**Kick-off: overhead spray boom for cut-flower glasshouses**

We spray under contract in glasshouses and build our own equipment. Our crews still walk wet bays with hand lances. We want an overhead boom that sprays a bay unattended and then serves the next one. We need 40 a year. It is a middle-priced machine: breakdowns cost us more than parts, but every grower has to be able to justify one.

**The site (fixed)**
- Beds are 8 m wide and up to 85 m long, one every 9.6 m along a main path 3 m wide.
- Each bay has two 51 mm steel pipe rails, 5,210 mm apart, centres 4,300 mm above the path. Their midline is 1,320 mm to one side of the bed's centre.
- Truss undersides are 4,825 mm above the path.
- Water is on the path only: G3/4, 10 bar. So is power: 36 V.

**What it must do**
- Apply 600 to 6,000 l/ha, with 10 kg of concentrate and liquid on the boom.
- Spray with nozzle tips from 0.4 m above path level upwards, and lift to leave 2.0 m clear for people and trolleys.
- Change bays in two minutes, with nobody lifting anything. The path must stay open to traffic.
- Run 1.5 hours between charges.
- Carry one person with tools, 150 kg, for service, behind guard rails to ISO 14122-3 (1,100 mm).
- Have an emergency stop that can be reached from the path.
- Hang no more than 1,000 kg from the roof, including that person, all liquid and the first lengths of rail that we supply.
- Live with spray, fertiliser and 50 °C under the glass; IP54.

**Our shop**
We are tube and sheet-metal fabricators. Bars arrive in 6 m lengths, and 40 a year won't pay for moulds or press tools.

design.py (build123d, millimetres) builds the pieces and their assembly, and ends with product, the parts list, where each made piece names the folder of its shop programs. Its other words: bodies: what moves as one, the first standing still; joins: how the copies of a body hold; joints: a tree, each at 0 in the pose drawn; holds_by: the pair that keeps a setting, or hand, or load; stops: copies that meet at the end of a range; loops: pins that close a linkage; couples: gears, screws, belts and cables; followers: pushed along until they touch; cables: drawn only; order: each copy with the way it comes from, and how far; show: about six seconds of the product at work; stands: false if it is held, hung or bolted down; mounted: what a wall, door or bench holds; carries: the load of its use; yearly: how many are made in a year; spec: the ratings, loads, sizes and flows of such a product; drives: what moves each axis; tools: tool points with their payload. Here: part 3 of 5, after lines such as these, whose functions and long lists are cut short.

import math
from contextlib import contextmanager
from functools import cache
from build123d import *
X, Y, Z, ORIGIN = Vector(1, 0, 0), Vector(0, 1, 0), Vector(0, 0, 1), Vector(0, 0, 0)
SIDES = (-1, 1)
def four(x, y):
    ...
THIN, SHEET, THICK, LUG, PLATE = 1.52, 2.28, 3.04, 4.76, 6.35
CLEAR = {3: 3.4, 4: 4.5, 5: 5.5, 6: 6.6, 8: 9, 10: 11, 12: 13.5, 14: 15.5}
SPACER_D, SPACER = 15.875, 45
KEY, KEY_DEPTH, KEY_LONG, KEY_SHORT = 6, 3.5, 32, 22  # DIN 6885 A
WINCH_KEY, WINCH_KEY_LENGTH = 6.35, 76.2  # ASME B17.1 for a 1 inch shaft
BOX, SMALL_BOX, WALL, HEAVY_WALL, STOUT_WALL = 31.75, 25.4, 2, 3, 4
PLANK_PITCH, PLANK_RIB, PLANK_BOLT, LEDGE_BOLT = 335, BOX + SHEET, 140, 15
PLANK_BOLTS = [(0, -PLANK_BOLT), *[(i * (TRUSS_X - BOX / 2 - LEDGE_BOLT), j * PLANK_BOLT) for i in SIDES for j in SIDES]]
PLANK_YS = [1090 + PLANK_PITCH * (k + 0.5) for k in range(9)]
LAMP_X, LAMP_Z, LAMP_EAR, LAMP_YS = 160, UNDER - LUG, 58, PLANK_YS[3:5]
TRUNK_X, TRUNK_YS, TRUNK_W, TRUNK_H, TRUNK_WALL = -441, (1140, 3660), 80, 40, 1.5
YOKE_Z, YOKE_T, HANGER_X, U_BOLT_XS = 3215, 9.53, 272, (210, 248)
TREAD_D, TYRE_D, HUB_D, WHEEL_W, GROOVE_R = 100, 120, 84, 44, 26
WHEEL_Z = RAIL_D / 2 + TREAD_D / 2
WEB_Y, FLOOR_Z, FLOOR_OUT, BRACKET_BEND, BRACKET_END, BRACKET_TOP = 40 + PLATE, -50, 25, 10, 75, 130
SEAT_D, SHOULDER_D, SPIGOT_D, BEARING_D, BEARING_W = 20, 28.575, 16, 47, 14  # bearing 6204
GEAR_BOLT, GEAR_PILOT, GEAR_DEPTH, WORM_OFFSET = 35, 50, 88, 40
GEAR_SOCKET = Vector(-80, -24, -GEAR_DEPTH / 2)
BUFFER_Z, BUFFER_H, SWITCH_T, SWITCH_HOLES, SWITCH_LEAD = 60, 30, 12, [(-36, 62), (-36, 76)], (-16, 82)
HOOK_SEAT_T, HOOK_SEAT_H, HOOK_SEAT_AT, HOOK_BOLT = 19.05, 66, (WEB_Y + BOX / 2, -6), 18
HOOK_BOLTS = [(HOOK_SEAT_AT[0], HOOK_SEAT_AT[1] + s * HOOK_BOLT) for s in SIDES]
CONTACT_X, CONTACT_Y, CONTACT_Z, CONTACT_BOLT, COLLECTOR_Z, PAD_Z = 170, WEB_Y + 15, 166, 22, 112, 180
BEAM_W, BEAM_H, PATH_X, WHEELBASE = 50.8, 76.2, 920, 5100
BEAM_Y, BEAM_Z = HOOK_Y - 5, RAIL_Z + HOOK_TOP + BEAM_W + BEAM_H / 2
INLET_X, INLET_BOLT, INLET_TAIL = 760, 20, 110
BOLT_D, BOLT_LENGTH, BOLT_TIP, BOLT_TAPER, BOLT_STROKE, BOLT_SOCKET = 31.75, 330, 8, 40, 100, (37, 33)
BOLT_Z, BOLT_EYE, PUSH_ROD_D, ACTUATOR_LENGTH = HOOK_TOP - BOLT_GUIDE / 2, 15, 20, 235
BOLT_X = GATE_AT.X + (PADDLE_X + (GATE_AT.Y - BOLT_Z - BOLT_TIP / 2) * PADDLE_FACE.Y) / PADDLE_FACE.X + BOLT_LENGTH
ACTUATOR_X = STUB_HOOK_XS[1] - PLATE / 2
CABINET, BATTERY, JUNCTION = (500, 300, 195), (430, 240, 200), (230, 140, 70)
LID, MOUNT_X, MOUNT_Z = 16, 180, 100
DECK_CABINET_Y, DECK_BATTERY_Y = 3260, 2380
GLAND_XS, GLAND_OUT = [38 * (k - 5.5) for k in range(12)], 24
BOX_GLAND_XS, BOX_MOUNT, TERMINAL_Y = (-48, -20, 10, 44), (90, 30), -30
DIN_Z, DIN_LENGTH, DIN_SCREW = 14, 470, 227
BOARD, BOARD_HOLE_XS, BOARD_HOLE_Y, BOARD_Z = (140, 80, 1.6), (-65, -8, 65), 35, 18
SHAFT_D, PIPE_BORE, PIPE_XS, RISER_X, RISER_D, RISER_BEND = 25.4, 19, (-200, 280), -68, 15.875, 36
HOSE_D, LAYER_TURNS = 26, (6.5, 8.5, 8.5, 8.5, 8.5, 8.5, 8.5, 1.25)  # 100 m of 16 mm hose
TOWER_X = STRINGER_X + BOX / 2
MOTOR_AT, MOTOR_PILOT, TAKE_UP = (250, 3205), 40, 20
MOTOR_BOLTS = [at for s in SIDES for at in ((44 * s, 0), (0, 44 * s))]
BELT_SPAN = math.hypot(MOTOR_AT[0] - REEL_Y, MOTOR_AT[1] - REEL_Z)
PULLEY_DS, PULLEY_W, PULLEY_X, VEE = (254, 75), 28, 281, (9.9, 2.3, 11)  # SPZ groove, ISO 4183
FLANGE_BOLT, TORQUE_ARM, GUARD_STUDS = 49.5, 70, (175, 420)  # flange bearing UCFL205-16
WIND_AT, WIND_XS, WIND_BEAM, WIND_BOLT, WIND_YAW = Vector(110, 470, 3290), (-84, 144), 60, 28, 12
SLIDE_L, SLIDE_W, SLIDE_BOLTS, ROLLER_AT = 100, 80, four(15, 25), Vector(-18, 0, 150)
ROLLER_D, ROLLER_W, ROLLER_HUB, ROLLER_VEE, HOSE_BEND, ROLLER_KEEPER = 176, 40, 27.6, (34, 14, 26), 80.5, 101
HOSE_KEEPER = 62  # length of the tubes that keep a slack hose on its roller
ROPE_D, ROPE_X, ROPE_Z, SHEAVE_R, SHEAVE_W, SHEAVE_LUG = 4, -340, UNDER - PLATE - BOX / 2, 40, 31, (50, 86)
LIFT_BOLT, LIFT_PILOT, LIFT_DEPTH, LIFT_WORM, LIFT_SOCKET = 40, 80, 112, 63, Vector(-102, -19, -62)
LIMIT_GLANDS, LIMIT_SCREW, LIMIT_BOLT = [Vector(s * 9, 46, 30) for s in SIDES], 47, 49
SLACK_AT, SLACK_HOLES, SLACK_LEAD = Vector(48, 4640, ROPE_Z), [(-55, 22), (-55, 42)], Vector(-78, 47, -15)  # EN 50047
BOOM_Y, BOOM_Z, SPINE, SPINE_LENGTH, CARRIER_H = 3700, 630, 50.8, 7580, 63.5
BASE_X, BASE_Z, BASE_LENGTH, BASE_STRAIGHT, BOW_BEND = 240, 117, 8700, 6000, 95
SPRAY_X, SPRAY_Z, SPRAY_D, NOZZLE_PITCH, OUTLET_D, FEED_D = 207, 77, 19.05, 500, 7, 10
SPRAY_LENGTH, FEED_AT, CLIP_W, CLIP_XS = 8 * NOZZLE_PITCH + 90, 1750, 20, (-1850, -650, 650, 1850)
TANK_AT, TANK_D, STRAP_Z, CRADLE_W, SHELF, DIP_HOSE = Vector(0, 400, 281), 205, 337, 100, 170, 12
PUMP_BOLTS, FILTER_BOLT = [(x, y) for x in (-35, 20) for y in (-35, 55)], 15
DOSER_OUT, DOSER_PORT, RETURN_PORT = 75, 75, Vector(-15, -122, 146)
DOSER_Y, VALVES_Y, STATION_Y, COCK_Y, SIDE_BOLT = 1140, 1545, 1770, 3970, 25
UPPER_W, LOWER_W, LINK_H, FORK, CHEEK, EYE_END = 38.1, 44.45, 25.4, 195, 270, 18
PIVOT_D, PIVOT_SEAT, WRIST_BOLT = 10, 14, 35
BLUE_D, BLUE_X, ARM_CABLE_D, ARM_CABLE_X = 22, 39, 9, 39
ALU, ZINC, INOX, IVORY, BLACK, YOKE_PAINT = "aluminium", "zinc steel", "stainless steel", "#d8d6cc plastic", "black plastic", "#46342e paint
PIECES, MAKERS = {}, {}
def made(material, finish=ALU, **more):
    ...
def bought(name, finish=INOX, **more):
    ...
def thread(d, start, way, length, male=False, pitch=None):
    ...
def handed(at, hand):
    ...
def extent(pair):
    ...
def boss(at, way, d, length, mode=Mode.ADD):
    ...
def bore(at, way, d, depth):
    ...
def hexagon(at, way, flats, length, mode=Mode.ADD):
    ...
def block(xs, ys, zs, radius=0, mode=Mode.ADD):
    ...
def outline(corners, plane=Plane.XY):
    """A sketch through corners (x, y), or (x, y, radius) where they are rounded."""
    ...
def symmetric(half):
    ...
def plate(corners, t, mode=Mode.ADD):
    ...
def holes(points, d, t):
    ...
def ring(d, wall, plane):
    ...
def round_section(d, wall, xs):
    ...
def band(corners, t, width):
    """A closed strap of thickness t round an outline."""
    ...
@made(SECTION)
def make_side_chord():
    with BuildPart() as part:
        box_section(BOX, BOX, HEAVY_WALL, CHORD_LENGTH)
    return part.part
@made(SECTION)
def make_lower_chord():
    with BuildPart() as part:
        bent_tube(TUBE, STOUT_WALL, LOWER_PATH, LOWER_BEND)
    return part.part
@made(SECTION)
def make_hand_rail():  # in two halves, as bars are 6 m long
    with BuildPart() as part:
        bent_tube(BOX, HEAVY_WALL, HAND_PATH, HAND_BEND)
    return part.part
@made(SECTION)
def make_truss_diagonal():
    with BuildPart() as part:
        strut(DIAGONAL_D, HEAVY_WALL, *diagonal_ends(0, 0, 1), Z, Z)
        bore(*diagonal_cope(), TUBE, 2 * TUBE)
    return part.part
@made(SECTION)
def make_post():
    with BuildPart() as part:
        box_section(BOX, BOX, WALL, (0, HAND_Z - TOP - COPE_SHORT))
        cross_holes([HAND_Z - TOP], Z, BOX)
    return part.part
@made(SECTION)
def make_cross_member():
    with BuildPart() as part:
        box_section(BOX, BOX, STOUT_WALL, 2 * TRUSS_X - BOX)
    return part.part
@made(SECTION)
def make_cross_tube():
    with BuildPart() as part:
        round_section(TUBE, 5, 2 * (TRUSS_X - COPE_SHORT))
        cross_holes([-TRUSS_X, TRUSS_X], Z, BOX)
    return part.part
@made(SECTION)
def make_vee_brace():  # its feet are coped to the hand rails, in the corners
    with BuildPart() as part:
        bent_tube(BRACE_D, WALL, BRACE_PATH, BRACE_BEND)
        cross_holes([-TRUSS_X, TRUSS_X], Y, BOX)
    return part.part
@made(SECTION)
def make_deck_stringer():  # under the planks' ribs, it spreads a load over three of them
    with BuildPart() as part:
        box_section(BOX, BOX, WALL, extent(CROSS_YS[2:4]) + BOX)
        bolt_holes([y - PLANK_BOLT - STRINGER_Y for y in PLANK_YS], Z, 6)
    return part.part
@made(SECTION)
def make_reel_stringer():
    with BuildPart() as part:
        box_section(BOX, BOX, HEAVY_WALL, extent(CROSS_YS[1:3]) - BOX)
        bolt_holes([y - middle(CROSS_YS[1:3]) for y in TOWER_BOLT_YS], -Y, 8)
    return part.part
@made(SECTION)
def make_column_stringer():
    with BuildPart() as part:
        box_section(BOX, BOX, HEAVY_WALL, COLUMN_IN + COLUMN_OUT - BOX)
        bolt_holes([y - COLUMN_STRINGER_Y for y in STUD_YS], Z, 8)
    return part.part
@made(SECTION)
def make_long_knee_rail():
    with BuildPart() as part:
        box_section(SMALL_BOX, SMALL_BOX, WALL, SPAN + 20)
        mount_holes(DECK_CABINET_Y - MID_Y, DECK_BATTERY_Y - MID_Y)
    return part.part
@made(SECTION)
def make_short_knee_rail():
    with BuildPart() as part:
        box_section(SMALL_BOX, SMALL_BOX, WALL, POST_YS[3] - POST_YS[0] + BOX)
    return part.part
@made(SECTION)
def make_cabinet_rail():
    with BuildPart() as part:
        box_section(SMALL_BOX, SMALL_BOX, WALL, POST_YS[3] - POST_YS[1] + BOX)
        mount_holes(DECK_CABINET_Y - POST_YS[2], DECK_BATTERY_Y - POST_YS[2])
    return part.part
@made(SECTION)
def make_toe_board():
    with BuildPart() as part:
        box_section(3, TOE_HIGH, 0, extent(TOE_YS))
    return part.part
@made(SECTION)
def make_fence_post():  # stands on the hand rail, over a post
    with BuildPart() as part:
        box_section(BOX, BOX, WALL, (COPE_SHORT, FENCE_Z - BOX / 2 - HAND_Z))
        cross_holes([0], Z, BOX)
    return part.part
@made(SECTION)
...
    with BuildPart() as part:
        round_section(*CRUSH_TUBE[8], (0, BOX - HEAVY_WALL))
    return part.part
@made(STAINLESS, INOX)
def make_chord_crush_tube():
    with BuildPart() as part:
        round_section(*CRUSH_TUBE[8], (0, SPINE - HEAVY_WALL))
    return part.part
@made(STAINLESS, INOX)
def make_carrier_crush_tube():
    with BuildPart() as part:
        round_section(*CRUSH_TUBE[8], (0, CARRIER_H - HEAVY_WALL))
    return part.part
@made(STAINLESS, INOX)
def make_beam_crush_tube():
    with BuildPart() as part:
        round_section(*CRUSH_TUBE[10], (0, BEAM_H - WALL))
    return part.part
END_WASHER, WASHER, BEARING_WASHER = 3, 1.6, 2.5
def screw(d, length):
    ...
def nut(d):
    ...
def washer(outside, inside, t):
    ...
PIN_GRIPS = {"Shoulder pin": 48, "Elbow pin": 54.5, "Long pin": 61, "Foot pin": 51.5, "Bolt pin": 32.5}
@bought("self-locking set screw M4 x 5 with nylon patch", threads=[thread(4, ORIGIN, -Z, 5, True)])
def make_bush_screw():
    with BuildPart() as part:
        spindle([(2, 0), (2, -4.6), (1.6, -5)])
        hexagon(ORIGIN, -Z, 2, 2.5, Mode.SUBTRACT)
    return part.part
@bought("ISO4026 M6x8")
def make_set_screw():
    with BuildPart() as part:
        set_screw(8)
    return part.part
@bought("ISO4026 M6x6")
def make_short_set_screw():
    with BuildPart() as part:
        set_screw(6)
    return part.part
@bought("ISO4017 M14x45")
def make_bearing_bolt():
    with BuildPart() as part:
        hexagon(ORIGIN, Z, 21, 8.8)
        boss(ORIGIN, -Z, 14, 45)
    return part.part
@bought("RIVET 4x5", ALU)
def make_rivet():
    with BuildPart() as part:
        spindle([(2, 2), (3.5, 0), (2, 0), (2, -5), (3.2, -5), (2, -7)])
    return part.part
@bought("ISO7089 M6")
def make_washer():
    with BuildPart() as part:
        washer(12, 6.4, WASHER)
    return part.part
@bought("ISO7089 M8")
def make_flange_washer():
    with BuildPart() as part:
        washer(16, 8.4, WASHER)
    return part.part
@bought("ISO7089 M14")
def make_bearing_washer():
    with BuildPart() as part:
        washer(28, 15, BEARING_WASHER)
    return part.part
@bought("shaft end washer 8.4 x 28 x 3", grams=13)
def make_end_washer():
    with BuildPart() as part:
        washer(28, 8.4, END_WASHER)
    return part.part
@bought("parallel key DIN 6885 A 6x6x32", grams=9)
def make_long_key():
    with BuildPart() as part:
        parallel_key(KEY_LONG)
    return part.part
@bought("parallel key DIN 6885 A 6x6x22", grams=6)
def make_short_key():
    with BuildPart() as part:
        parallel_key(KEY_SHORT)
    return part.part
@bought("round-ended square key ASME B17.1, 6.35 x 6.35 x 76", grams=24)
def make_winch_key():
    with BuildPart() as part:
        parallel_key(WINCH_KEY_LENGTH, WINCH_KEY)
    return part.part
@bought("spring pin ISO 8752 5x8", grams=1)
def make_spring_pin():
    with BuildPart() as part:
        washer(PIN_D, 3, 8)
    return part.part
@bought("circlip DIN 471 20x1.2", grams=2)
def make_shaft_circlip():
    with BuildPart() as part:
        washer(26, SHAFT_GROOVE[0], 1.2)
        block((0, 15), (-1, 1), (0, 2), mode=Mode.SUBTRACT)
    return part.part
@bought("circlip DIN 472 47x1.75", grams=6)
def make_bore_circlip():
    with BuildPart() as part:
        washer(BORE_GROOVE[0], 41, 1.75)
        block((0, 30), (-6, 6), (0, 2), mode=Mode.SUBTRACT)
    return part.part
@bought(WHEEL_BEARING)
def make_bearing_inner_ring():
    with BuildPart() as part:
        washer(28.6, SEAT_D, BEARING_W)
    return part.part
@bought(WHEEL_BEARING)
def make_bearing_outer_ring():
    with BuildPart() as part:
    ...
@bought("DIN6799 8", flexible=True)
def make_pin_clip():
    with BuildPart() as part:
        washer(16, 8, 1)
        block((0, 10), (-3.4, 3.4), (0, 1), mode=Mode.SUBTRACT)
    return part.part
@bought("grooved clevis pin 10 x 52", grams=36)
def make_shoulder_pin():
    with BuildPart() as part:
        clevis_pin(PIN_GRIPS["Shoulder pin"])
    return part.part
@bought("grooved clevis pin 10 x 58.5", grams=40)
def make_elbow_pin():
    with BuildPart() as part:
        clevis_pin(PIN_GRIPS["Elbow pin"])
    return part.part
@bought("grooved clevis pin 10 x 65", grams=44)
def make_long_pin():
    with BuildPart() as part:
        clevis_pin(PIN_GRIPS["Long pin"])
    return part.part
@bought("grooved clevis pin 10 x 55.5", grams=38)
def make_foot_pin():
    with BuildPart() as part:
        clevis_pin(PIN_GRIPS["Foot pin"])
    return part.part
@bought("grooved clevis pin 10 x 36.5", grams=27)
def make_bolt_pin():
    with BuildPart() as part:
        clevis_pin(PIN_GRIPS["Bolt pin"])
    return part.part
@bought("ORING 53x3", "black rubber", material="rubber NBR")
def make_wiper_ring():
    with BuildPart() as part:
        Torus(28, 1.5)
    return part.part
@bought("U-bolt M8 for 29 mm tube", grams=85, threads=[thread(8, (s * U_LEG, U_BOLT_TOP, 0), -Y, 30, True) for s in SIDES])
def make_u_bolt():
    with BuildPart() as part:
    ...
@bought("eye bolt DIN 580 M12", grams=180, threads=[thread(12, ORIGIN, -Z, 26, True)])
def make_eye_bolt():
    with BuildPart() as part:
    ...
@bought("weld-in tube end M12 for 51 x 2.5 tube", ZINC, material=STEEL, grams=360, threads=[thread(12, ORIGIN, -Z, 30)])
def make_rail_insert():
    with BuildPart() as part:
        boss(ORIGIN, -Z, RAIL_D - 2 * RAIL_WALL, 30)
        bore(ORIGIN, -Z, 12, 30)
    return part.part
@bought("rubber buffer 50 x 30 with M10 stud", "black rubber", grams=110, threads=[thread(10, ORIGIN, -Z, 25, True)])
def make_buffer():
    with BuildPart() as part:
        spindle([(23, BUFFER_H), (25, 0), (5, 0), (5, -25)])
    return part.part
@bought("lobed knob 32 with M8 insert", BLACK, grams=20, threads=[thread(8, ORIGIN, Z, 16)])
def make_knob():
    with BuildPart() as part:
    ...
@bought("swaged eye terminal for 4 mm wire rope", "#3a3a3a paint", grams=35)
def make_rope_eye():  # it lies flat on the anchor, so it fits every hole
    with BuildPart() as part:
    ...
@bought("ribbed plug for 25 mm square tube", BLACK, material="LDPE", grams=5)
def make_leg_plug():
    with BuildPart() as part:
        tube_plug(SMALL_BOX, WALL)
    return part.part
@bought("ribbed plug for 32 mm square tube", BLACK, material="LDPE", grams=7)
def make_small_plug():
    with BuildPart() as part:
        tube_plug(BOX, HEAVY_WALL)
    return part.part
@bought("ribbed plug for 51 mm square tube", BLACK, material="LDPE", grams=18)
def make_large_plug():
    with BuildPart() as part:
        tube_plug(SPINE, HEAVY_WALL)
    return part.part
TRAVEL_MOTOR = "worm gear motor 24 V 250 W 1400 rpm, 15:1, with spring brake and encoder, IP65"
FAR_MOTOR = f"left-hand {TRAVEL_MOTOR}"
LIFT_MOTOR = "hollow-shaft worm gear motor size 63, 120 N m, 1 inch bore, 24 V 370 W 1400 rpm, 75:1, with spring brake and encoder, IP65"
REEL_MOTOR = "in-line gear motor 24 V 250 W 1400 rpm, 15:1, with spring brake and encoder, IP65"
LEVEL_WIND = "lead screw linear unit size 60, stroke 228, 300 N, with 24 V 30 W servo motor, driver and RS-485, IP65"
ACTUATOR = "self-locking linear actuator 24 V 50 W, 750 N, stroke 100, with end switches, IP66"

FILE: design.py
FLANGE_UNIT = "stainless two-bolt flange bearing UCFL205-16"
SWIVEL = "stainless rotary union G1/2, 25 bar, FKM seals, with torque arm"
LIMIT_SWITCH = "hollow-shaft geared limit switch with encoder, 24 V, IP65"
GEAR_THREADS = [thread(8, (x, y, 0), -Z, 16) for x, y in four(GEAR_BOLT, GEAR_BOLT)]
LIFT_THREADS = [thread(8, (x, y, 0), -Z, 16) for x, y in four(LIFT_BOLT, LIFT_BOLT)]
REEL_MOTOR_THREADS = [thread(6, (x, y, 0), -Z, 15) for x, y in MOTOR_BOLTS]
WIND_THREADS = [thread(8, (s * TOWER_X, y, z), X * -s, 20) for s in SIDES for y, z in four(WIND_BOLT, WIND_BOLT)]
SLIDE_THREADS = [thread(6, (x, y, SLIDE_W / 2), -Z, 11) for x, y in SLIDE_BOLTS]
ACTUATOR_THREAD = thread(10, ORIGIN, Z, 22)
WIND_SOCKET, ACTUATOR_SOCKET, PISTON_ZS = Vector(-210, 0, -SLIDE_W / 2 - 14), Vector(42, 0, -12), (200, 210)
WHEEL_SEAT, PULLEY_SEAT = WEB_Y - WHEEL_W / 2, PULLEY_X - TOWER_X
REEL_SOCKET = Vector(62, -38, -140)

SWIVEL_ARM, SWIVEL_OUTLET, REDUCER_TAIL, COUPLING_TAIL = TOWER_X + THICK + SPACER - PIPE_XS[1], Vector(55, 0, 35), 80, 48


def threaded(threads):
    for hole in threads:
        start, end = Vector(hole["from"]), Vector(hole["to"])
        bore(start, end - start, hole["d"], (end - start).length)


def worm_gearmotor(hand):
    axis, socket = Vector(-50 * hand, WORM_OFFSET, -GEAR_DEPTH / 2), handed(GEAR_SOCKET, hand)
    block((-50, 50), (-50, 76), (-GEAR_DEPTH, 0), 12)
    boss(ORIGIN, Z, GEAR_PILOT, 3)
    boss(axis, X * -hand, 78, 150)
    boss(axis - X * 150 * hand, X * -hand, 84, 60)
    block((socket.X - 20, socket.X + 20), (-10, 10), (axis.Z - 18, axis.Z + 18))
    boss(socket, Y, 20, 15)
    threaded(GEAR_THREADS)
    bore(Z * 3, -Z, 28.1, 73.1)


def output_shaft(seat, width, key):
    tip = seat + width - 0.5
    spindle([(9.4, tip), (SEAT_D / 2 - 0.01, tip - 0.6), (SEAT_D / 2 - 0.01, seat), (14, seat), (14, -70)])
    bore(Z * tip, -Z, 8, 20)
    key_seat((SEAT_D / 2 - KEY_DEPTH, 0, seat + width / 2), Z, X, key)


@bought(TRAVEL_MOTOR, "#6d7276 paint", grams=6200, threads=GEAR_THREADS)
def make_travel_gearmotor():
    with BuildPart() as part:
        worm_gearmotor(1)
    return part.part


@bought(TRAVEL_MOTOR, grams=600, threads=[thread(8, Z * (WHEEL_SEAT + WHEEL_W - 0.5), -Z, 20)])
def make_travel_output_shaft():
    with BuildPart() as part:
        output_shaft(WHEEL_SEAT, WHEEL_W, KEY_LONG)
    return part.part


@bought(FAR_MOTOR, "#6d7276 paint", grams=6200, threads=GEAR_THREADS)
def make_far_gearmotor():
    with BuildPart() as part:
        worm_gearmotor(-1)
    return part.part


@bought(FAR_MOTOR, grams=600, threads=PIECES["Travel output shaft"]["threads"])
def make_far_output_shaft():
    with BuildPart() as part:
        output_shaft(WHEEL_SEAT, WHEEL_W, KEY_LONG)
    return part.part


@bought(LIFT_MOTOR, "#2e3134 paint", grams=11200, threads=LIFT_THREADS)
def make_lift_gearmotor():
    axis = Vector(-72, LIFT_WORM, LIFT_SOCKET.Z)
    with BuildPart() as part:
        block((-72, 72), (-72, 102), (-LIFT_DEPTH, -12), 16)
        boss(ORIGIN, -Z, 130, 12)
        boss(ORIGIN, Z, LIFT_PILOT, 3)
        boss(axis, -X, 96, 190)
        boss(axis - X * 190, -X, 102, 60)
        block((LIFT_SOCKET.X - 20, LIFT_SOCKET.X + 20), (-5, 22), (axis.Z - 18, axis.Z + 18))
        boss(LIFT_SOCKET, Y, 20, 15)
        threaded(LIFT_THREADS)
        bore(Z * 3, -Z, 45.1, LIFT_DEPTH + 3)
        bore(Z * (axis.Z + 14.1), -Z, 109, 28.2)
    return part.part


@bought(LIFT_MOTOR, grams=2000)
def make_lift_output_sleeve():
    with BuildPart() as part:
        washer(45, SHAFT_D, LIFT_DEPTH)
        extrude(ring(108, 33, Plane.XY.offset(-LIFT_SOCKET.Z - 14)), 28)
        hub_keyway(SHAFT_D, LIFT_DEPTH, WINCH_KEY)
    return part.part


def wind_beam(xs, play=0, mode=Mode.ADD):
    half = WIND_BEAM / 2 + play
    block(xs, (-half, half), (-half - 3, half - 3), mode=mode)


@bought(LEVEL_WIND, ALU, grams=3600, threads=WIND_THREADS)
def make_level_wind():  # screwed to both tower plates, it also braces them
    half = SLIDE_W / 2
    with BuildPart() as part:
        wind_beam((-TOWER_X, TOWER_X))
        for xs in ((-TOWER_X, WIND_XS[0] - SLIDE_L / 2), (WIND_XS[1] + SLIDE_L / 2, TOWER_X)):
            block(xs, (-half, half), (-half, half - 2))
        boss(WIND_SOCKET, Z, 16, 15)
        threaded(WIND_THREADS)
    return part.part


@bought(LEVEL_WIND, "#6b3a34 paint", grams=600, threads=SLIDE_THREADS)
def make_wind_slide():
    with BuildPart() as part:
        Box(SLIDE_L, SLIDE_W, SLIDE_W)
        wind_beam((-SLIDE_L, SLIDE_L), 0.1, Mode.SUBTRACT)
        threaded(SLIDE_THREADS)
    return part.part


@bought(ACTUATOR, "#3c4144 plastic", grams=800, threads=[ACTUATOR_THREAD])
def make_bolt_actuator():
    with BuildPart() as part:
        block((-18, ACTUATOR_SOCKET.X + 20), (-18, 18), (0, 45), 10)
        boss(ORIGIN, Z, 34, ACTUATOR_LENGTH)
        boss(X * ACTUATOR_SOCKET.X, Z, 35, 130)
        boss(ACTUATOR_SOCKET, Z, 14, 13)
        threaded([ACTUATOR_THREAD])
        bore(Z * ACTUATOR_LENGTH, -Z, PUSH_ROD_D + 0.2, 40)
        bore(Z * PISTON_ZS[1], -Z, 27, extent(PISTON_ZS) + BOLT_STROKE)
    return part.part


@bought(ACTUATOR, grams=150)
def make_actuator_rod():
    eye = ACTUATOR_X - BOLT_X + BOLT_EYE
    with BuildPart() as part:
        boss(Z * PISTON_ZS[0], Z, 26.8, extent(PISTON_ZS))
        boss(Z * PISTON_ZS[0], Z, PUSH_ROD_D, eye + 12 - PISTON_ZS[0])
        bore((-PUSH_ROD_D, 0, eye), X, PIVOT_D + 0.2, 2 * PUSH_ROD_D)
    return part.part


@bought(REEL_MOTOR, "#9aa0a3 paint", grams=6500, threads=REEL_MOTOR_THREADS)
def make_reel_gearmotor():
    with BuildPart() as part:
        boss(ORIGIN, Z, MOTOR_PILOT, 2.5)
        boss(ORIGIN, -Z, 104, 22)
        with BuildSketch(Plane.XY.offset(-22)):
            RegularPolygon(44, 8, major_radius=False, rotation=22.5)
        extrude(amount=-85)
        boss(Z * -107, -Z, 88, 153)
        block((36, 80), (-22, 22), (REEL_SOCKET.Z - 32, REEL_SOCKET.Z + 32), 4)
        boss(REEL_SOCKET, Y, 16, 17)
        threaded(REEL_MOTOR_THREADS)
        bore(Z * 3, -Z, 28.1, 73.1)
    return part.part


@bought(REEL_MOTOR, "#3c4144 plastic", grams=300)
def make_reel_motor_cowl():
    with BuildPart() as part:
        spindle([(47, -248), (47, -328), (38, -340)])
        bore(Z * -248, -Z, 88, 78)
    return part.part


@bought(REEL_MOTOR, grams=450, threads=[thread(8, Z * (PULLEY_SEAT + PULLEY_W - 0.5), -Z, 20)])
def make_reel_motor_shaft():
    with BuildPart() as part:
        output_shaft(PULLEY_SEAT, PULLEY_W, KEY_SHORT)
    return part.part


@bought("V-belt SPZ 1562", "black rubber", material="rubber CR", grams=110)
def make_belt():
    large, small = (d / 2 for d in PULLEY_DS)
    lean = math.asin((large - small) / BELT_SPAN)
    out = [Vector(math.sin(lean), s * math.cos(lean)) for s in SIDES]
    with BuildPart() as part:
        with BuildLine() as back:
            ThreePointArc(out[0] * large, X * -large, out[1] * large)
            Line(out[1] * large, X * BELT_SPAN + out[1] * small)
            ThreePointArc(X * BELT_SPAN + out[1] * small, X * (BELT_SPAN + small), X * BELT_SPAN + out[0] * small)
            Line(X * BELT_SPAN + out[0] * small, out[0] * large)
        sweep(outline([(0, -4.95), (0, 4.95), (-8, 2.18), (-8, -2.18)], Plane(origin=out[0] * large, x_dir=out[0], z_dir=out[0].cross(Z))), back.wire())
    return part.part


@bought(FLANGE_UNIT, "#55585a paint", grams=480)
def make_flange_bearing():
    with BuildPart() as part:
        plate([(-95, 0, 14), (0, -38, 34), (95, 0, 14), (0, 38, 34)], 13)
        boss(ORIGIN, Z, 66, 24)
        holes([(0, 0)], 40.1, 24)
        holes([(-FLANGE_BOLT, 0), (FLANGE_BOLT, 0)], 16, 13)  # JIS B 1559 housing FL205
    return part.part


@bought(FLANGE_UNIT, grams=140, threads=[thread(6, (0, 20, 30), -Y, 20 - SHAFT_D / 2)])
def make_flange_bearing_ring():
    with BuildPart() as part:
        extrude(ring(40, 20 - SHAFT_D / 2, Plane.XY.offset(2)), 34)
        bore((0, 20, 30), -Y, 6, 10)
    return part.part


@bought(LIMIT_SWITCH, "#8b8f90 plastic", grams=500)
def make_limit_switch():
    with BuildPart() as part:
        block((-60, 60), (-14, 14), (0, 8), 12)
        boss(ORIGIN, Z, 68, 40)
        for at in LIMIT_GLANDS:
            boss(at, -Y, 14, 18)
        bore(ORIGIN, Z, 40.1, 40)
        bore(Z * 9.9, Z, 47, 20.2)
        holes([(s * LIMIT_BOLT, 0) for s in SIDES], CLEAR[6], 8)
    return part.part


@bought(LIMIT_SWITCH, grams=120, threads=[thread(6, (0, 20, LIMIT_SCREW), -Y, 20 - SHAFT_D / 2)])
def make_limit_switch_rotor():
    with BuildPart() as part:
        extrude(ring(40, 20 - SHAFT_D / 2, Plane.XY.offset(2)), 51)
        extrude(ring(46, 4, Plane.XY.offset(10)), 20)
        bore((0, 20, LIMIT_SCREW), -Y, 6, 10)
    return part.part


@bought(SWIVEL, grams=450, threads=[thread(start=SWIVEL_OUTLET, way=-X, length=14, male=True, **SWIVEL_THREAD)])
def make_swivel_body():
    with BuildPart() as part:
        boss(Z * 11, Z, 44, 44)
        block((-13, 13), (0, TORQUE_ARM + 13), (SWIVEL_ARM, SWIVEL_ARM + 5), 10)
        boss(SWIVEL_OUTLET, -X, SWIVEL_THREAD["d"], SWIVEL_OUTLET.X)
        holes([(0, TORQUE_ARM)], CLEAR[8], 55)
        bore(ORIGIN, Z, 22.1, 45)
        bore(SWIVEL_OUTLET, -X, 13, SWIVEL_OUTLET.X)
    return part.part


@bought(SWIVEL, grams=90, threads=[thread(start=ORIGIN, way=-Z, length=14, male=True, **SWIVEL_THREAD)])
def make_swivel_rotor():
    with BuildPart() as part:
        boss(ORIGIN, -Z, SWIVEL_THREAD["d"], 14)
        hexagon(ORIGIN, Z, 27, 10)
        boss(ORIGIN, Z, 22, 28)
        bore(Z * 28, -Z, 13, 42)
    return part.part


# ---------------------------------------------------------------- bought parts of the liquid path
NOZZLE = "clamp-on nozzle body 20 bar for 19 mm pipe, with drip stop, screen, bayonet cap and 110-02 flat fan tip"
PUMP = "diaphragm metering pump 24 V 20 W, 10 bar"
DOSER = "water-driven proportional doser 2.5 m3/h, 8 bar, with on-off knob"
FILTER = "line strainer 50 mesh with clear bowl"
SIDE_THREADS = [thread(6, (0, s * SIDE_BOLT, 0), -X, 12) for s in SIDES]
PUMP_THREADS = [thread(6, (x, y, 0), Z, 14) for x, y in PUMP_BOLTS]
FILTER_THREADS = [thread(6, X * s * FILTER_BOLT, Y, 11) for s in SIDES]
INLET_AXIS = Z * (BEAM_Y - BEAM_W / 2 + HOSE_BEND)
INLET_THREADS = [thread(6, Y * s * INLET_BOLT, -Z, 12) for s in SIDES]
INLET_PORT = thread(26.441, INLET_AXIS + X * 82, -X, 16, pitch=1.814)  # G3/4, ISO 228, for the site's trailing hose
BAYONET = [(9, -50), (9, -55), (9.6, -55), (9.6, -56), (8.6, -60)]
HEAD_NECK, MOTOR_NECK = thread(48, (-18, -120, 34), Y, 14, pitch=2), thread(48, (-3, 20, 88), -Z, 14, pitch=2)
BOWL_NECK, PUMP_OUTLET = thread(30, (0, 25, -22), Z, 10, pitch=2), thread(14, (32, -138, 20), -X, 10, True, 1.5)
RELIEF_SEAT, RELIEF_OUTLET, RELIEF_RETURN, INJECTOR = thread(14, Z * -10, Z, 10, pitch=1.5), Vector(-26, 0, 11), Vector(0, -26, 11), Vector(-34, -90, -116)
DOME_NECK, DOME_SEAT = (thread(80, at, -Z, 18, pitch=3) for at in (ORIGIN, (-DOSER_OUT, 0, 40)))
VALVE_OUTLETS = [(x, z) for z in (503, 521) for x in (-8, 8)]


def male(hole):
    return {**hole, "male": True}


def neck(hole):
    start, end = Vector(hole["from"]), Vector(hole["to"])
    boss(start, end - start, hole["d"], (end - start).length)


def side_mount(down):
    """A unit's own lug, which lies against the side of the top chord."""
    block((-12, 0), (-SIDE_BOLT - 10, SIDE_BOLT + 10), (-down, 12))
    threaded(SIDE_THREADS)


@bought("pressure reducer G1/2 with hose tail, 16 bar in, set to 5 bar", "#1d3f8f plastic", grams=380, threads=[thread(start=Z * -14, way=Z, length=15, **SWIVEL_THREAD)])
def make_pressure_reducer():
    with BuildPart() as part:
        hexagon(Z * -14, Z, 30, 66)
        boss(Z * 52, Z, 16, REDUCER_TAIL - 52)
        boss(Z * 24, Y, 38, 45)
        boss(Z * 24, Y, 22, 68)
        bore(Z * -14, Z, SWIVEL_THREAD["d"], 15)
        bore(ORIGIN, Z, 13, REDUCER_TAIL)
    return part.part


@bought("clamp-on compression coupling for 16 mm tube, swaged to the hose, 40 bar", grams=60)
def make_hose_coupling():
    with BuildPart() as part:
        hexagon(Z * -16, Z, 27, 28)
        boss(Z * 12, Z, HOSE_D + 5, COUPLING_TAIL - 12)
        bore(ORIGIN, -Z, RISER_D, 16)
        bore(ORIGIN, Z, 13, COUPLING_TAIL)
    return part.part


@bought(NOZZLE, BLACK, grams=45)
def make_nozzle_body():
    with BuildPart() as part:
        round_section(29, 0, 24)
        boss(ORIGIN, -Z, 21, 50)
        boss(Z * -32, -X, 28, 30)
        spindle(BAYONET)
        bore(X * -12, X, SPRAY_D, 24)
        bore(ORIGIN, -Z, OUTLET_D, 60)
    return part.part


@bought(NOZZLE, "#e3c410 plastic", grams=12)
def make_nozzle_cap():
    with BuildPart() as part:
        spindle([(13, -50), (14, -52), (14, -72), (6, -72), (5, -77)])
        block((-3, 3), (-19, 19), (-72, -58), 2)
        spindle(BAYONET, Mode.SUBTRACT)
        bore(Z * -50, -Z, 2, 27)
    return part.part


@bought("clamp-on inlet saddle for 19 mm pipe with hose tail, 20 bar", BLACK, grams=30)
def make_feed_saddle():
    with BuildPart() as part:
        round_section(29, 0, 28)
        boss(ORIGIN, Z, 14, 40)
        bore(X * -14, X, SPRAY_D, 28)
        bore(ORIGIN, Z, FEED_D, 40)
    return part.part


@bought("clamp-on compression end cap for 19 mm pipe, 16 bar", "#4b5256 plastic", grams=22)
def make_pipe_cap():
    with BuildPart() as part:
        spindle([(11, 4), (14, 1), (14, -14)])
        bore(ORIGIN, -Z, SPRAY_D, 14)
    return part.part


@bought("hinged twin pipe clip 32 and 19 mm, ratchet closed, with gripping liners", BLACK, material="PA6", flexible=True, grams=8)
def make_pipe_clip():
    apart = math.hypot(BASE_X - SPRAY_X, BASE_Z - SPRAY_Z)
    with BuildPart() as part:
        boss(ORIGIN, Z, SPRAY_D + 3, CLIP_W)
        boss(X * apart, Z, BOX + 3, CLIP_W)
        for ys in ((-8, -6.5), (6.5, 8)):
            block((0, apart), ys, (0, CLIP_W))
        holes([(0, 0)], SPRAY_D, CLIP_W)
        holes([(apart, 0)], BOX, CLIP_W)
    return part.part


@bought("concentrate canister 8 l with vented lid, filler cap and return elbow", "#b9bcba plastic", material="HDPE", grams=600)
def make_tank():
    r = TANK_D / 2
    with BuildPart() as part:
        spindle([(36, 285, 3), (36, 266), (r, 250, 25), (r, 0, 12)])
        boss((-62, -25, 245), Z, 48, 36)
        boss(RETURN_PORT + Vector(0, -8, 20), Y, 16, 35)
        boss(RETURN_PORT, Z, 12, 20)
        bore(RETURN_PORT + Vector(0, -4, 20), Y, 7, 35)
        bore(RETURN_PORT, Z, 5, 20)
        spindle([(32, 282), (32, 263), (r - 2.5, 247, 23), (r - 2.5, 2.5, 10)], Mode.SUBTRACT)
        bore((-62, -25, 245), Z, 40, 33)
        for s in SIDES:
            bore((0, s * DIP_HOSE, 285), -Z, 10, 4)
    return part.part


@bought("stainless worm-drive band clamp 16 x 230", grams=70, flexible=True)
def make_tank_strap():
    r, back = TANK_D / 2, TANK_D / 2 + THICK
    touch = math.atan2(back, CRADLE_W / 2) - math.acos(r / math.hypot(back, CRADLE_W / 2))
    x, y = r * math.cos(touch), r * math.sin(touch)
    with BuildPart() as part:
        with BuildSketch() as inside:
            with BuildLine():
                ThreePointArc((-x, y), (0, -r), (x, y))
                Polyline((x, y), (CRADLE_W / 2, back), (-CRADLE_W / 2, back), (-x, y))
            room = make_face()
            offset(amount=0.8)
            add(room, mode=Mode.SUBTRACT)
        extrude(inside.sketch, 16)
        block((r, r + 10), (-14, 14), (1, 15), 3)
    return part.part


@bought(PUMP, "#a9a596 plastic", grams=1800, threads=[*PUMP_THREADS, HEAD_NECK, MOTOR_NECK])
def make_pump_housing():
    with BuildPart() as part:
        block((-52, 32), (-120, 72), (0, 88), 8)
        for y in range(-90, 60, 30):
            block((30, 35), (y, y + 5), (8, 84))
        threaded([*PUMP_THREADS, HEAD_NECK, MOTOR_NECK])
    return part.part


@bought(PUMP, BLACK, grams=500, threads=[male(HEAD_NECK), PUMP_OUTLET])
def make_pump_head():
    with BuildPart() as part:
        boss((-18, -120, 34), -Y, 68, 36)
        boss((0, -138, 20), X, 14, 32)
        boss((0, -138, 20), -Z, 12, 85)
        boss((0, -138, -58), -Z, 44, 42)
        fillet(part.edges().group_by(Axis.Z)[0], 8)
        neck(HEAD_NECK)
    return part.part


@bought(PUMP, "#8f9497 paint", grams=1900, threads=[male(MOTOR_NECK)])
def make_pump_motor():
    with BuildPart() as part:
        boss((-3, 20, 88), Z, 66, 12)
        boss((-3, 20, 100), Z, 84, 90)
        neck(MOTOR_NECK)
    return part.part


@bought(PUMP, "#5c6b6d plastic", grams=100)
def make_pump_cowl():
    with BuildPart() as part:
        boss((-3, 20, 178), Z, 88, 58)
        fillet(part.edges().group_by(Axis.Z)[-1], 10)
        bore((-3, 20, 178), Z, 84, 48)
    return part.part


@bought("relief valve for metering pumps, PVDF, 10 bar, opens at 6.5 bar, with return tail", BLACK, grams=80, threads=[RELIEF_SEAT])
def make_relief_valve():
    with BuildPart() as part:
        hexagon(RELIEF_SEAT["from"], Z, 22, 32)
        boss(Z * RELIEF_OUTLET.Z, Y, 18, 30)
        boss(RELIEF_OUTLET, X, 10, 20)
        boss(RELIEF_RETURN, Y, 10, 20)
        threaded([RELIEF_SEAT])
    return part.part


@bought(FILTER, BLACK, grams=90, threads=[*FILTER_THREADS, BOWL_NECK])
def make_filter_head():
    with BuildPart() as part:
        block((-24, 24), (0, 48), (-22, 12), 4)
        for s in SIDES:
            boss((s * 14, 30, 12), Z, 10, 14)
        threaded([*FILTER_THREADS, BOWL_NECK])
    return part.part


@bought(FILTER, "#c9c6d2 plastic", grams=50, threads=[male(BOWL_NECK)])
def make_filter_bowl():
    with BuildPart() as part:
        boss((0, 25, -22), -Z, 44, 14)
        boss((0, 25, -36), -Z, 36, 46)
        fillet(part.edges().group_by(Axis.Z)[0], 5)
        neck(BOWL_NECK)
    return part.part


@bought(DOSER, BLACK, grams=1200, threads=[*SIDE_THREADS, DOME_SEAT])
def make_doser_body():
    with BuildPart() as part:
        boss((-DOSER_OUT, 0, 40), -Z, 96, 130)
        boss((-DOSER_OUT, 0, -90), -Z, 44, 130)
        boss((-DOSER_OUT, -DOSER_PORT, -60), Y, 26, 2 * DOSER_PORT)
        block((-40, -12), (-14, 14), (-40, 12))
        side_mount(40)
        threaded([DOME_SEAT])
    return part.part


@bought(DOSER, "#0f4fc4 plastic", grams=500, threads=[male(DOME_NECK)])
def make_doser_dome():
    with BuildPart() as part:
        spindle([(9, 132, 3), (13, 121), (44, 108, 32), (46, 72), (50, 72), (50, 66), (47, 66), (52, 0)])
        neck(DOME_NECK)
    return part.part


@bought("bank of four normally closed, soft-closing solenoid valves 24 V 8 W, 16 bar, with pressure switch and injection check valve", "#66716f plastic", grams=1900, threads=SIDE_THREADS)
def make_valve_bank():
    centre = SPINE / 2
    with BuildPart() as part:
        block((-12, 2 * centre + 8), (-110, 110), (-140, -92), 6)
        for k in range(4):
            block((centre - 12, centre + 30), (52 * k - 98, 52 * k - 58), (-92, -40), 5)
        boss((centre, -110, -116), -Y, 24, 25)
        boss(INJECTOR, X, 14, 22)
        for x, z in VALVE_OUTLETS:
            boss((centre + x, 110, z - BOOM_Z), Y, 13, 20)
        side_mount(100)
    return part.part


@bought("brass shut-off ball valve G3/8 with lug, screwdriver slot", "brass", grams=350, threads=SIDE_THREADS)
def make_section_cock():
    with BuildPart() as part:
        hexagon((-25, -32, -88), Y, 34, 64)
        boss((-25, -55, -88), Y, 14, 110)
        boss((-25, 0, -88), Z, 16, 36)
        side_mount(85)
    return part.part


@bought("inlet ball valve G3/4 with 50 mesh screen, backflow preventer and swaged hose tail, 16 bar", grams=1300, threads=[*INLET_THREADS, INLET_PORT])
def make_inlet_valve():
    with BuildPart() as part:
        block((-60, 60), (-28, 28), (-42, 0), 6)
        boss(INLET_AXIS, -X, HOSE_D + 5, INLET_TAIL)
        hexagon(INLET_AXIS + X * 60, X, 32, 22)
        bore(INLET_AXIS, X, 19, 82)
        bore(INLET_AXIS, -X, 16, INLET_TAIL)
        threaded([*INLET_THREADS, INLET_PORT])
    return part.part


@bought("cable tie 4.8 x 300, black", BLACK, material="PA6", grams=2, flexible=True)
def make_hose_tie():
    half = LINK_H / 2
    with BuildPart() as part:
        band([(-LOWER_W / 2, -half), (BLUE_X + 12, -half, 11), (BLUE_X + 12, 26, 8), (LOWER_W / 2, half), (-LOWER_W / 2, half)], 1.3, 4.8)
    return part.part


# ---------------------------------------------------------------- electrics
CASE_WALL, LID_SCREW = 2.5, 12
MOUNT_THREADS = [thread(6, (x, y, 0), Z, 11) for x, y in four(MOUNT_X, MOUNT_Z)]
BOARD_HOLES = [(x, s * BOARD_HOLE_Y) for x in BOARD_HOLE_XS for s in SIDES]
LAMP_XS, LAMP_ROW, DISPLAY_AT, STOP_AT = [34 * k - 170 for k in range(9)], 95, (120, -20), (175, 95)


def lid_screws(size):
    return four(size[0] / 2 - LID_SCREW, size[1] / 2 - LID_SCREW)


def lid_threads(size):
    return [thread(4, (x, y, size[2]), -Z, 12) for x, y in lid_screws(size)]


CABINET_THREADS = MOUNT_THREADS + lid_threads(CABINET) + [thread(4, (s * DIN_SCREW, 0, DIN_Z), -Z, 10) for s in SIDES]
JUNCTION_THREADS = [thread(6, (x, y, 0), Z, 11) for x, y in four(*BOX_MOUNT)] + lid_threads(JUNCTION) + [thread(3, (x, y, BOARD_Z), -Z, 8) for x, y in BOARD_HOLES]


def enclosure(size, mounts, gland_xs, radius):
    w, h, depth = size[0] / 2, size[1] / 2, size[2]
    block((-w, w), (-h, h), (0, depth), radius)
    block((CASE_WALL - w, w - CASE_WALL), (CASE_WALL - h, h - CASE_WALL), (CASE_WALL, depth), radius, Mode.SUBTRACT)
    for x, y in lid_screws(size):
        boss((x, y, depth), -Z, 21, 20)
    for x, y in mounts:
        boss((x, y, 0), Z, 14, 13)
    for x in gland_xs:
        hexagon((x, -h, depth / 2), -Y, 22, 6)
        boss((x, -h, depth / 2), -Y, 19, GLAND_OUT)
        bore((x, CASE_WALL - h, depth / 2), -Y, 12.5, GLAND_OUT + CASE_WALL)


def enclosure_lid(size, radius):
    w, h = size[0] / 2, size[1] / 2
    block((-w, w), (-h, h), (0, LID), radius)
    block((CASE_WALL - w, w - CASE_WALL), (CASE_WALL - h, h - CASE_WALL), (0, LID - CASE_WALL), radius, Mode.SUBTRACT)
    for x, y in lid_screws(size):
        boss((x, y, 0), Z, 21, LID)
        bore((x, y, LID), -Z, 9, 5)
    holes(lid_screws(size), CLEAR[4], LID)


def rail_device(width, high, deep):
    """A housing that clips on 35 mm DIN rail, EN 60715."""
    xs = (-width / 2, width / 2)
    block(xs, (-high / 2, high / 2), (4, deep - 18))
    block(xs, (-high / 4, high / 4), (deep - 18, deep))
    block(xs, (-17.5, 17.5), (6.5, 7.5), mode=Mode.SUBTRACT)
    block(xs, (-16.9, 16.9), (4, 6.5), mode=Mode.SUBTRACT)


@bought("polyester control enclosure 500 x 300 x 210 IP65 with lockable isolator and cable glands", "#e4e7e3 paint", grams=5500, threads=CABINET_THREADS)
def make_cabinet():
    with BuildPart() as part:
        enclosure(CABINET, four(MOUNT_X, MOUNT_Z), GLAND_XS, 4)
        block((-DIN_LENGTH / 2, DIN_LENGTH / 2), (-12, 12), (0, DIN_Z))
        block((CABINET[0] / 2, CABINET[0] / 2 + 8), (-90, -26), (100, 164))  # isolator
        boss((CABINET[0] / 2, -58, 132), X, 44, 30)
        threaded(CABINET_THREADS)
    return part.part


@bought("gasketed door for the control enclosure, with nine pilot lamps 24 V and a display", "#e4e7e3 paint", grams=2000, threads=[thread(22, (*STOP_AT, LID), -Z, 8, pitch=1)])
def make_cabinet_door():
    with BuildPart() as part:
        enclosure_lid(CABINET, 4)
        for x in LAMP_XS:
            boss((x, LAMP_ROW, LID), Z, 22, 8)
            bore((x, LAMP_ROW, LID + 8), -Z, 16, 5)
        x, y = DISPLAY_AT
        block((x - 48, x + 48), (y - 45, y + 45), (LID, LID + 8), 4)
        block((x - 32, x + 32), (y - 25, y + 30), (LID + 4, LID + 8), mode=Mode.SUBTRACT)
        boss((0, -100, LID), Z, 22, 5)
        boss((*STOP_AT, LID), -Z, 32, 8)
        holes([STOP_AT], 22, LID)
    return part.part


@bought("emergency stop button 22 mm, two break contacts, 24 V", "#b3201c plastic", grams=60, threads=[thread(22, ORIGIN, -Z, 12, True, 1)])
def make_stop_button():
    with BuildPart() as part:
        spindle([(16, 28, 5), (16, 17), (9, 17), (9, 8), (15, 8), (15, 0), (11, 0), (11, -12), (10, -12), (10, -45)])
    return part.part


STATION_BUTTON, STATION_GLANDS = thread(22, (-32, 0, -168), X, 12, pitch=1), [Vector(-20, s * 15, -220) for s in SIDES]


@bought("one-hole push button box IP65 with lug and two cable glands", "#8b8f90 plastic", grams=220, threads=[*SIDE_THREADS, STATION_BUTTON])
def make_stop_station():  # within reach from the path
    with BuildPart() as part:
        block((-32, 20), (-32, 32), (-202, -138), 4)
        block((-32, -26), (-28, 0), (-138, -6))
        block((-26, -12), (-28, 0), (-12, -6))
        for at in STATION_GLANDS:
            boss(at, Z, 19, 18)
        side_mount(12)
        threaded([STATION_BUTTON])
        bore(STATION_BUTTON["from"], X, 21, 48)
    return part.part


PATH_BUTTON, PATH_THREADS = thread(22, (0, 20, 80), -Z, 12, pitch=1), [thread(6, (0, s * SIDE_BOLT, 0), Z, 12) for s in SIDES]


@bought("push button box IP65, 36 V in, with two-channel safety relay, two-way safety radio, PL d, and two cable glands", "#8b8f90 plastic", grams=600, threads=[*PATH_THREADS, PATH_BUTTON])
def make_path_station():
    with BuildPart() as part:
        block((-45, 45), (-60, 60), (0, 80), 6)
        for s in SIDES:
            boss((s * 20, -60, 40), -Y, 19, 18)
        threaded([*PATH_THREADS, PATH_BUTTON])
        bore(PATH_BUTTON["from"], -Z, 21, 48)
    return part.part


@bought("DIN rail 35 x 7.5, 470 long", ZINC, grams=150)
def make_device_rail():
    with BuildPart() as part:
        extrude(outline(symmetric([(13.5, 0), (13.5, 6.5), (17.5, 6.5), (17.5, 7.5), (12.5, 7.5), (12.5, 1)]), Plane.YZ), DIN_LENGTH / 2, both=True)
        holes([(s * DIN_SCREW, 0) for s in SIDES], CLEAR[4], 1)
    return part.part


# Width, height and depth of the devices in a cabinet
DEVICES = {"Charger": (38, 124, 125), "Breaker": (36, 84, 76), "Control breaker": (18, 84, 76),
           "Contactor": (45, 80, 95), "Stop relay": (22.5, 100, 118), "Controller": (72, 90, 66), "Motor driver": (40, 110, 115)}


@bought("clip-on DC battery charger 24 V 10 A, 36 V in, fused at both sides", "#aeb3b6 plastic", grams=600)
def make_charger():
    with BuildPart() as part:
        rail_device(*DEVICES["Charger"])
    return part.part


@bought("clip-on two-pole circuit breaker 24 V 40 A", "#dcdcd6 plastic", grams=250)
def make_breaker():
    with BuildPart() as part:
        rail_device(*DEVICES["Breaker"])
    return part.part


@bought("clip-on circuit breaker 24 V 6 A", "#dcdcd6 plastic", grams=125)
def make_control_breaker():
    with BuildPart() as part:
        rail_device(*DEVICES["Control breaker"])
    return part.part


@bought("clip-on contactor 24 V 80 A", "#44484b plastic", grams=450)
def make_contactor():
    with BuildPart() as part:
        rail_device(*DEVICES["Contactor"])
    return part.part


@bought("clip-on two-channel safety relay 24 V with two-way safety radio, PL d", "#e3c410 plastic", grams=190)
def make_stop_relay():
    with BuildPart() as part:
        rail_device(*DEVICES["Stop relay"])
    return part.part


@bought("clip-on PLC 24 V 5 W with RS-485 and radio link", "#7c858b plastic", grams=300)
def make_controller():
    with BuildPart() as part:
        rail_device(*DEVICES["Controller"])
    return part.part


@bought("clip-on motor driver 24 V 25 A, 50 A peak, with brake output and encoder input", "#2f6a4a plastic", grams=350)
def make_motor_driver():
    with BuildPart() as part:
        rail_device(*DEVICES["Motor driver"])
    return part.part


@bought("LiFePO4 battery 24 V 80 Ah in IP65 case, with protection BMS, thermistor and fuse", "#24272b plastic", grams=19000, threads=MOUNT_THREADS)
def make_battery():
    w, h, depth = BATTERY[0] / 2, BATTERY[1] / 2, BATTERY[2]
    with BuildPart() as part:
        block((-w, w), (-h, h), (0, depth), 10)
        block((-w - 6, w + 6), (h - 45, h - 30), (0, depth + 6))
        block((-45, 45), (-h + 30, -5), (depth, depth + 3), 4)
        block((-15, 15), (h - 80, h - 10), (depth, depth + 12), 4)
        for x, apart in four(140, 12):
            boss((x + apart, 30, depth), Z, 9, 2)
        boss((0, -h, depth / 2), -Y, 24, GLAND_OUT)
        threaded(MOUNT_THREADS)
    return part.part


@bought("polycarbonate junction box 230 x 140 IP65 with cable glands", "#c6c8c4 plastic", grams=420, threads=JUNCTION_THREADS)
def make_junction_box():
    with BuildPart() as part:
        enclosure(JUNCTION, four(*BOX_MOUNT), BOX_GLAND_XS, 6)
        for x, y in BOARD_HOLES:
            boss((x, y, 0), Z, 7, BOARD_Z)
        threaded(JUNCTION_THREADS)
    return part.part


@bought("gasketed lid for the junction box", "#c6c8c4 plastic", grams=150)
def make_junction_lid():
    with BuildPart() as part:
        enclosure_lid(JUNCTION, 6)
    return part.part


@made("FR4", "green plastic")
def make_valve_board():
    with BuildPart() as part:
        block((-BOARD[0] / 2, BOARD[0] / 2), (-BOARD[1] / 2, BOARD[1] / 2), (0, BOARD[2]))
        holes(BOARD_HOLES, 3.2, BOARD[2])
    return part.part


@bought("inductive block switch 40 x 26 x 12, 8 mm range, 24 V PNP, IP67", BLACK, grams=30)
def make_hook_switch():
    with BuildPart() as part:
        block((-51, -11), (SWITCH_LEAD[1] - 26, SWITCH_LEAD[1]), (0, SWITCH_T), 2)
        holes(SWITCH_HOLES, CLEAR[4], SWITCH_T)
    return part.part


COLLECTOR_THREADS = [thread(6, (s * CONTACT_BOLT, -15, COLLECTOR_Z), Y, 12) for s in SIDES]
PAD_THREADS = [thread(6, (s * CONTACT_BOLT, 0, PAD_Z), -Z, 11) for s in SIDES]


@bought("four-pole collector 36 V 20 A for charging and the stop loop, brushes sprung 8 mm", BLACK, grams=160, threads=COLLECTOR_THREADS)
def make_charge_collector():  # its brushes are pressed in 4 mm here
    with BuildPart() as part:
        block((-35, 35), (-15, 15), (COLLECTOR_Z - 14, CONTACT_Z - 10), 3)
        for y in range(-13, 13, 7):
            block((-12, 12), (y, y + 5), (CONTACT_Z - 10, CONTACT_Z))
        threaded(COLLECTOR_THREADS)
    return part.part


@bought("four-pole contact pad 36 V 20 A, with ramps", BLACK, grams=110, threads=PAD_THREADS)
def make_charge_pad():
    with BuildPart() as part:
        extrude(outline(symmetric([(30, CONTACT_Z), (60, CONTACT_Z + 8), (60, PAD_Z)]), Plane.XZ), 15, both=True)
        threaded(PAD_THREADS)
    return part.part


@bought("inductive switch M12, 10 mm range on stainless, 24 V PNP, IP67", grams=30, threads=[thread(12, ORIGIN, Z, 22, True, 1)])
def make_proximity_switch():
    with BuildPart() as part:
        boss(Z * -25, Z, 12, 48)
        hexagon(ORIGIN, -Z, 17, 4)
    return part.part


@bought("ISO4035 M12x1")
def make_switch_nut():
    with BuildPart() as part:
        hexagon(ORIGIN, Z, 18, 6)
        bore(ORIGIN, Z, 12, 6)
    return part.part


@bought("roller lever position switch EN 50047, 24 V, IP67", "#44484b plastic", grams=110)
def make_slack_switch():  # the taut rope holds its sprung lever up
    with BuildPart() as part:
        block((-90, -12), (17, 47), (-30, 0), 3)
        boss((-24, 31, -30), -Z, 10, 3)
        extrude(outline([(-33, 30, 3), (-2, 4, 3), (6, 14, 3), (-25, 40, 3)], Plane.XY.offset(-36)), 3, dir=Z)
        boss((0, 9 + ROPE_D / 2, -36), -Z, 18, 28)
        for x, y in SLACK_HOLES:
            bore((x, y, 0), -Z, CLEAR[4], 30)
    return part.part


@bought("LED bulkhead lamp 24 V 18 W, IP65", "#b7b9a6 plastic", grams=900)
def make_work_lamp():
    with BuildPart() as part:
        block((-48, 48), (-330, 330), (-18, 0), 25)
        block((-38, 38), (-318, 318), (-42, -18), 25)
        fillet(part.edges().group_by(Axis.Z)[0], 18)
        for y in (-PLANK_PITCH / 2, PLANK_PITCH / 2):
            block((-LAMP_EAR - 9, -40), (y - 10, y + 10), (-4, 0), 4)
            bore((-LAMP_EAR, y, 0), -Z, CLEAR[6], 4)
    return part.part


TRUNKING = "aluminium cable trunking 80 x 40 with clip-on lid and edged cable entry"
TRUNK_BOLTS = [(x - TRUNK_X, y + along) for y in PLANK_YS for x, along in PLANK_BOLTS if x < 0 and TRUNK_YS[0] < y + along < TRUNK_YS[1]]


def trunk_section(half):
    extrude(outline(symmetric(half), Plane.XZ.offset(-TRUNK_YS[0])), extent(TRUNK_YS), dir=Y)


@bought(TRUNKING, ALU, grams=1600)
def make_deck_trunking():  # keeps the cabinet's leads off the walkway
    side, inside = TRUNK_W / 2, TRUNK_W / 2 - TRUNK_WALL
    with BuildPart() as part:
        trunk_section([(side, 0), (side, TRUNK_H - 3), (side + 0.5, TRUNK_H - 3), (side, TRUNK_H), (inside, TRUNK_H), (inside, TRUNK_WALL)])
        block((inside, side), (DECK_CABINET_Y + GLAND_XS[0] - 20, DECK_CABINET_Y + GLAND_XS[-1] + 20), (3, TRUNK_H - 7), mode=Mode.SUBTRACT)
        holes(TRUNK_BOLTS, CLEAR[6], TRUNK_WALL)
    return part.part


@bought(TRUNKING, ALU, grams=900)
def make_trunking_lid():
    side = TRUNK_W / 2
    with BuildPart() as part:
        trunk_section([(side + 0.6, TRUNK_H), (side + 0.6, TRUNK_H - 3), (side, TRUNK_H - 3), (side + 0.6, TRUNK_H - 6), (side + 2, TRUNK_H - 6), (side + 2, TRUNK_H + TRUNK_WALL)])
    return part.part


# ---------------------------------------------------------------- placing, in the order of assembly
PLACES, BODIES, JOINS, JOINTS, COUPLES, STEPS, MOUNTED = {}, {"site": []}, [], [], [], [[]], []
NAMED = {}  # copies that the joints, stops and drives refer to


def frame(at, z=Z, x=None):
    return Plane(origin=at, x_dir=x or (Y if abs(z.X) > 0.9 else X), z_dir=z).location


def point(place, at=ORIGIN):
    return (place * Pos(Vector(at))).position


def heading(place, way=Z):
    return point(place, way) - point(place)


def listed(vector, digits=3):
    return [round(v, digits) + 0 for v in Vector(vector)]


def copy(name, place, body, **joins):
    """One more copy of a piece, with its joins: weld=[others], press=[others] and so on."""
    PLACES.setdefault(name, []).append(place)
    label = f"{name}-{len(PLACES[name])}"
    BODIES.setdefault(body, []).append(label)
    JOINS.extend([label, other, how] for how, others in joins.items() for other in others)
    return label


def step(labels, way=None, travel=150, then=None, **more):
    """Copies come from a way; with then, round a corner."""
    if then:
        way, more = None, {"path": [listed(way * travel), listed(then)]}
    STEPS[-1].append({"put": list(labels), **({"from": listed(way, 6), "travel": travel} if way else {}), **more})
    return list(labels)


def put(name, place, body, way=None, travel=150, **joins):
    return step([copy(name, place, body, **joins)], way, travel)[0]


@contextmanager
def group(name, way=None, travel=300, then=None):
    STEPS.append([])
    yield
    steps = STEPS.pop()
    STEPS[-1].append({"group": name, "steps": steps})
    step([f"@{name}"], way, travel, then)


def screws(d, length, heads, out, body, grip=None, then=None, room=10):
    """Screws whose heads bear at those points and face out; with a grip, each has a lock nut that far behind."""
    step([copy(screw(d, length), frame(at, out), body) for at in heads], out, length + room)
    if grip:
        step([copy(nut(d), frame(Vector(at) - out * grip, -out), body) for at in heads], -out, 45 if then else length - grip + 10, then)


def crush_tubes(kind, mouths, out, body):
    step([copy(f"{kind} crush tube", frame(at, out) * Rot(0, 90, 0), body) for at in mouths], out, 85)


def end_screw(at, out, body, length=20):
    put("End washer", frame(at, out), body, out, 30)
    screws(8, length, [at + out * END_WASHER], out, body)

def clipped_pin(name, head, body, out=X, clip_from=Y):
    put(name, frame(head, out), body, out, 80)
    put("Pin clip", frame(head - out * PIN_GRIPS[name], -out, -clip_from), body, clip_from, 20)


def key_on(shaft, d, z, name, body):
    """A key on the +X side of a shaft that lies along Z."""
    return put(name, shaft * frame((d / 2 - KEY_DEPTH, 0, z), X, Z), body, heading(shaft, X), 20)


def hinge(name, on, place, **more):
    JOINTS.append({"name": name, "type": "hinge", "on": on, "moves": name, "at": listed(point(place)), "axis": listed(heading(place)), **more})


def fixed_axle(place, body):
    """A stub axle along Z, screwed on from behind its plate."""
    axle = put("Stub axle", place, body, heading(place), 30)
    end_screw(point(place), -heading(place), body)
    return axle


def hose_keeper(place, body):
    """A tube bolted upright on a plate whose far face lies at that place."""
    out = heading(place)
    put("Hose keeper", place * frame(Z * PLATE, X, Z), body, out, 60)
    screws(8, 80, [point(place, Z * (PLATE + HOSE_KEEPER))], out, body, PLATE + HOSE_KEEPER)


def proximity_switch(place, body):
    put("Proximity switch", place, body, -heading(place), 30)
    put("Switch nut", place * Pos(0, 0, PLATE), body, heading(place), 25)


def rail_wheel(joint, axle, body, driven, hand):
    """A wheel on its bracket; returns its tyre, and the gearmotor's two parts if it is driven."""
    out, seat, motor = heading(axle), axle * Pos(0, 0, WHEEL_SEAT), None
    if driven:
        kind = "Travel" if hand > 0 else "Far"
        motor = step([copy(f"{kind} gearmotor", axle, body), copy(f"{kind} output shaft", axle, joint)], -out)
        screws(8, 20, [point(axle, (x, y, PLATE)) for x, y in four(GEAR_BOLT, GEAR_BOLT)], out, body)
        key_on(axle, SEAT_D, WEB_Y, "Long key", joint)
    else:
        pin = fixed_axle(axle, body)
    with group(f"{joint} unit", out, 100):
        hub = put("Drive hub" if driven else "Idler wheel", seat, joint)
        tyre = put("Tyre", seat, joint, out, glue=[hub]) if driven else hub
        if not driven:
            for z in (HUB_SHOULDER, WHEEL_W / 2):
                step([copy("Bearing outer ring", seat * Pos(0, 0, z), joint, press=[hub]), copy("Bearing inner ring", seat * Pos(0, 0, z), body)], out)
            put("Bore circlip", seat * Pos(0, 0, BORE_GROOVE[1]), joint, out, 30, snap=[hub])
    if driven:
        end_screw(point(seat, Z * WHEEL_W), out, joint)
    else:
        put("Shaft circlip", axle * Pos(0, 0, WEB_Y + BEARING_W), body, out, 30, snap=[pin])
    hinge(joint, body, axle * Pos(0, 0, WEB_Y))
    return tyre, motor


WEB = frame((0, WEB_Y, 0), -Y)  # a bracket's web, seen from its rail
ROLLING = []  # joint, axle and tyre of each wheel, and the name of its rail


def hooked_bracket(name, rail, half, body, label):
    hooks = []
    with group(label, Z, 200):
        bracket = put(name, rail * WEB, body)
        step([copy("Hook seat", rail * frame((s * (half - HOOK_SEAT_T / 2), *HOOK_SEAT_AT), X * s, Z), body, weld=[bracket]) for s in SIDES], heading(rail, Y))
        for s in SIDES:
            hooks.append(put("Drop hook", rail * frame(X * (s * (half + PLATE / 2) - PLATE / 2), X), body, heading(rail, X * s)))
            screws(10, 25, [point(rail, (s * (half + PLATE), *at)) for at in HOOK_BOLTS], heading(rail, X * s), body)
    return hooks


def wheel_on(rail, x, joint, body, driven, rail_name, hand=1):
    axle = rail * WEB * Pos(hand * x, WHEEL_Z, 0)
    tyre, motor = rail_wheel(joint, axle, body, driven, hand)
    ROLLING.append((joint, axle, tyre, rail_name))
    NAMED[joint] = motor


def hook_switch(rail, half, body, hand=1):
    """It looks outward at the rail's hangers, 4 mm away."""
    put("Hook switch", rail * frame(X * (hand * (half - SWITCH_T / 2) - SWITCH_T / 2), X), body, heading(rail, -Y), 40)
    screws(4, 16, [point(rail, (hand * (half - SWITCH_T), *at)) for at in SWITCH_HOLES], heading(rail, X * -hand), body)


def rail_hangers(rail, xs, pipe, body, *beam, name="Rail hanger"):
    return step([copy(name, rail * frame(X * (x - PLATE / 2), X), body, weld=[pipe, *beam]) for x in xs], heading(rail, -Y))


def rail_insert(at, out, pipe, body):
    put("Rail insert", frame(at, out), body, out, 50, weld=[pipe])
    return at, out


def end_stop(at, out, body):
    """Closes a rail's end; returns the buffer."""
    with group(f"end stop {len(PLACES.get('End stop', [])) + 1}", out, 60):
        put("End stop", frame(at, out, Z.cross(out)), body)
        buffer = put("Buffer", frame(at + Z * BUFFER_Z, -out), body, -out, 40)
        put(nut(10), frame(at + Z * BUFFER_Z + out * YOKE_T, out), body, out, 30)
    screws(12, 35, [at + out * YOKE_T], out, body)
    return buffer
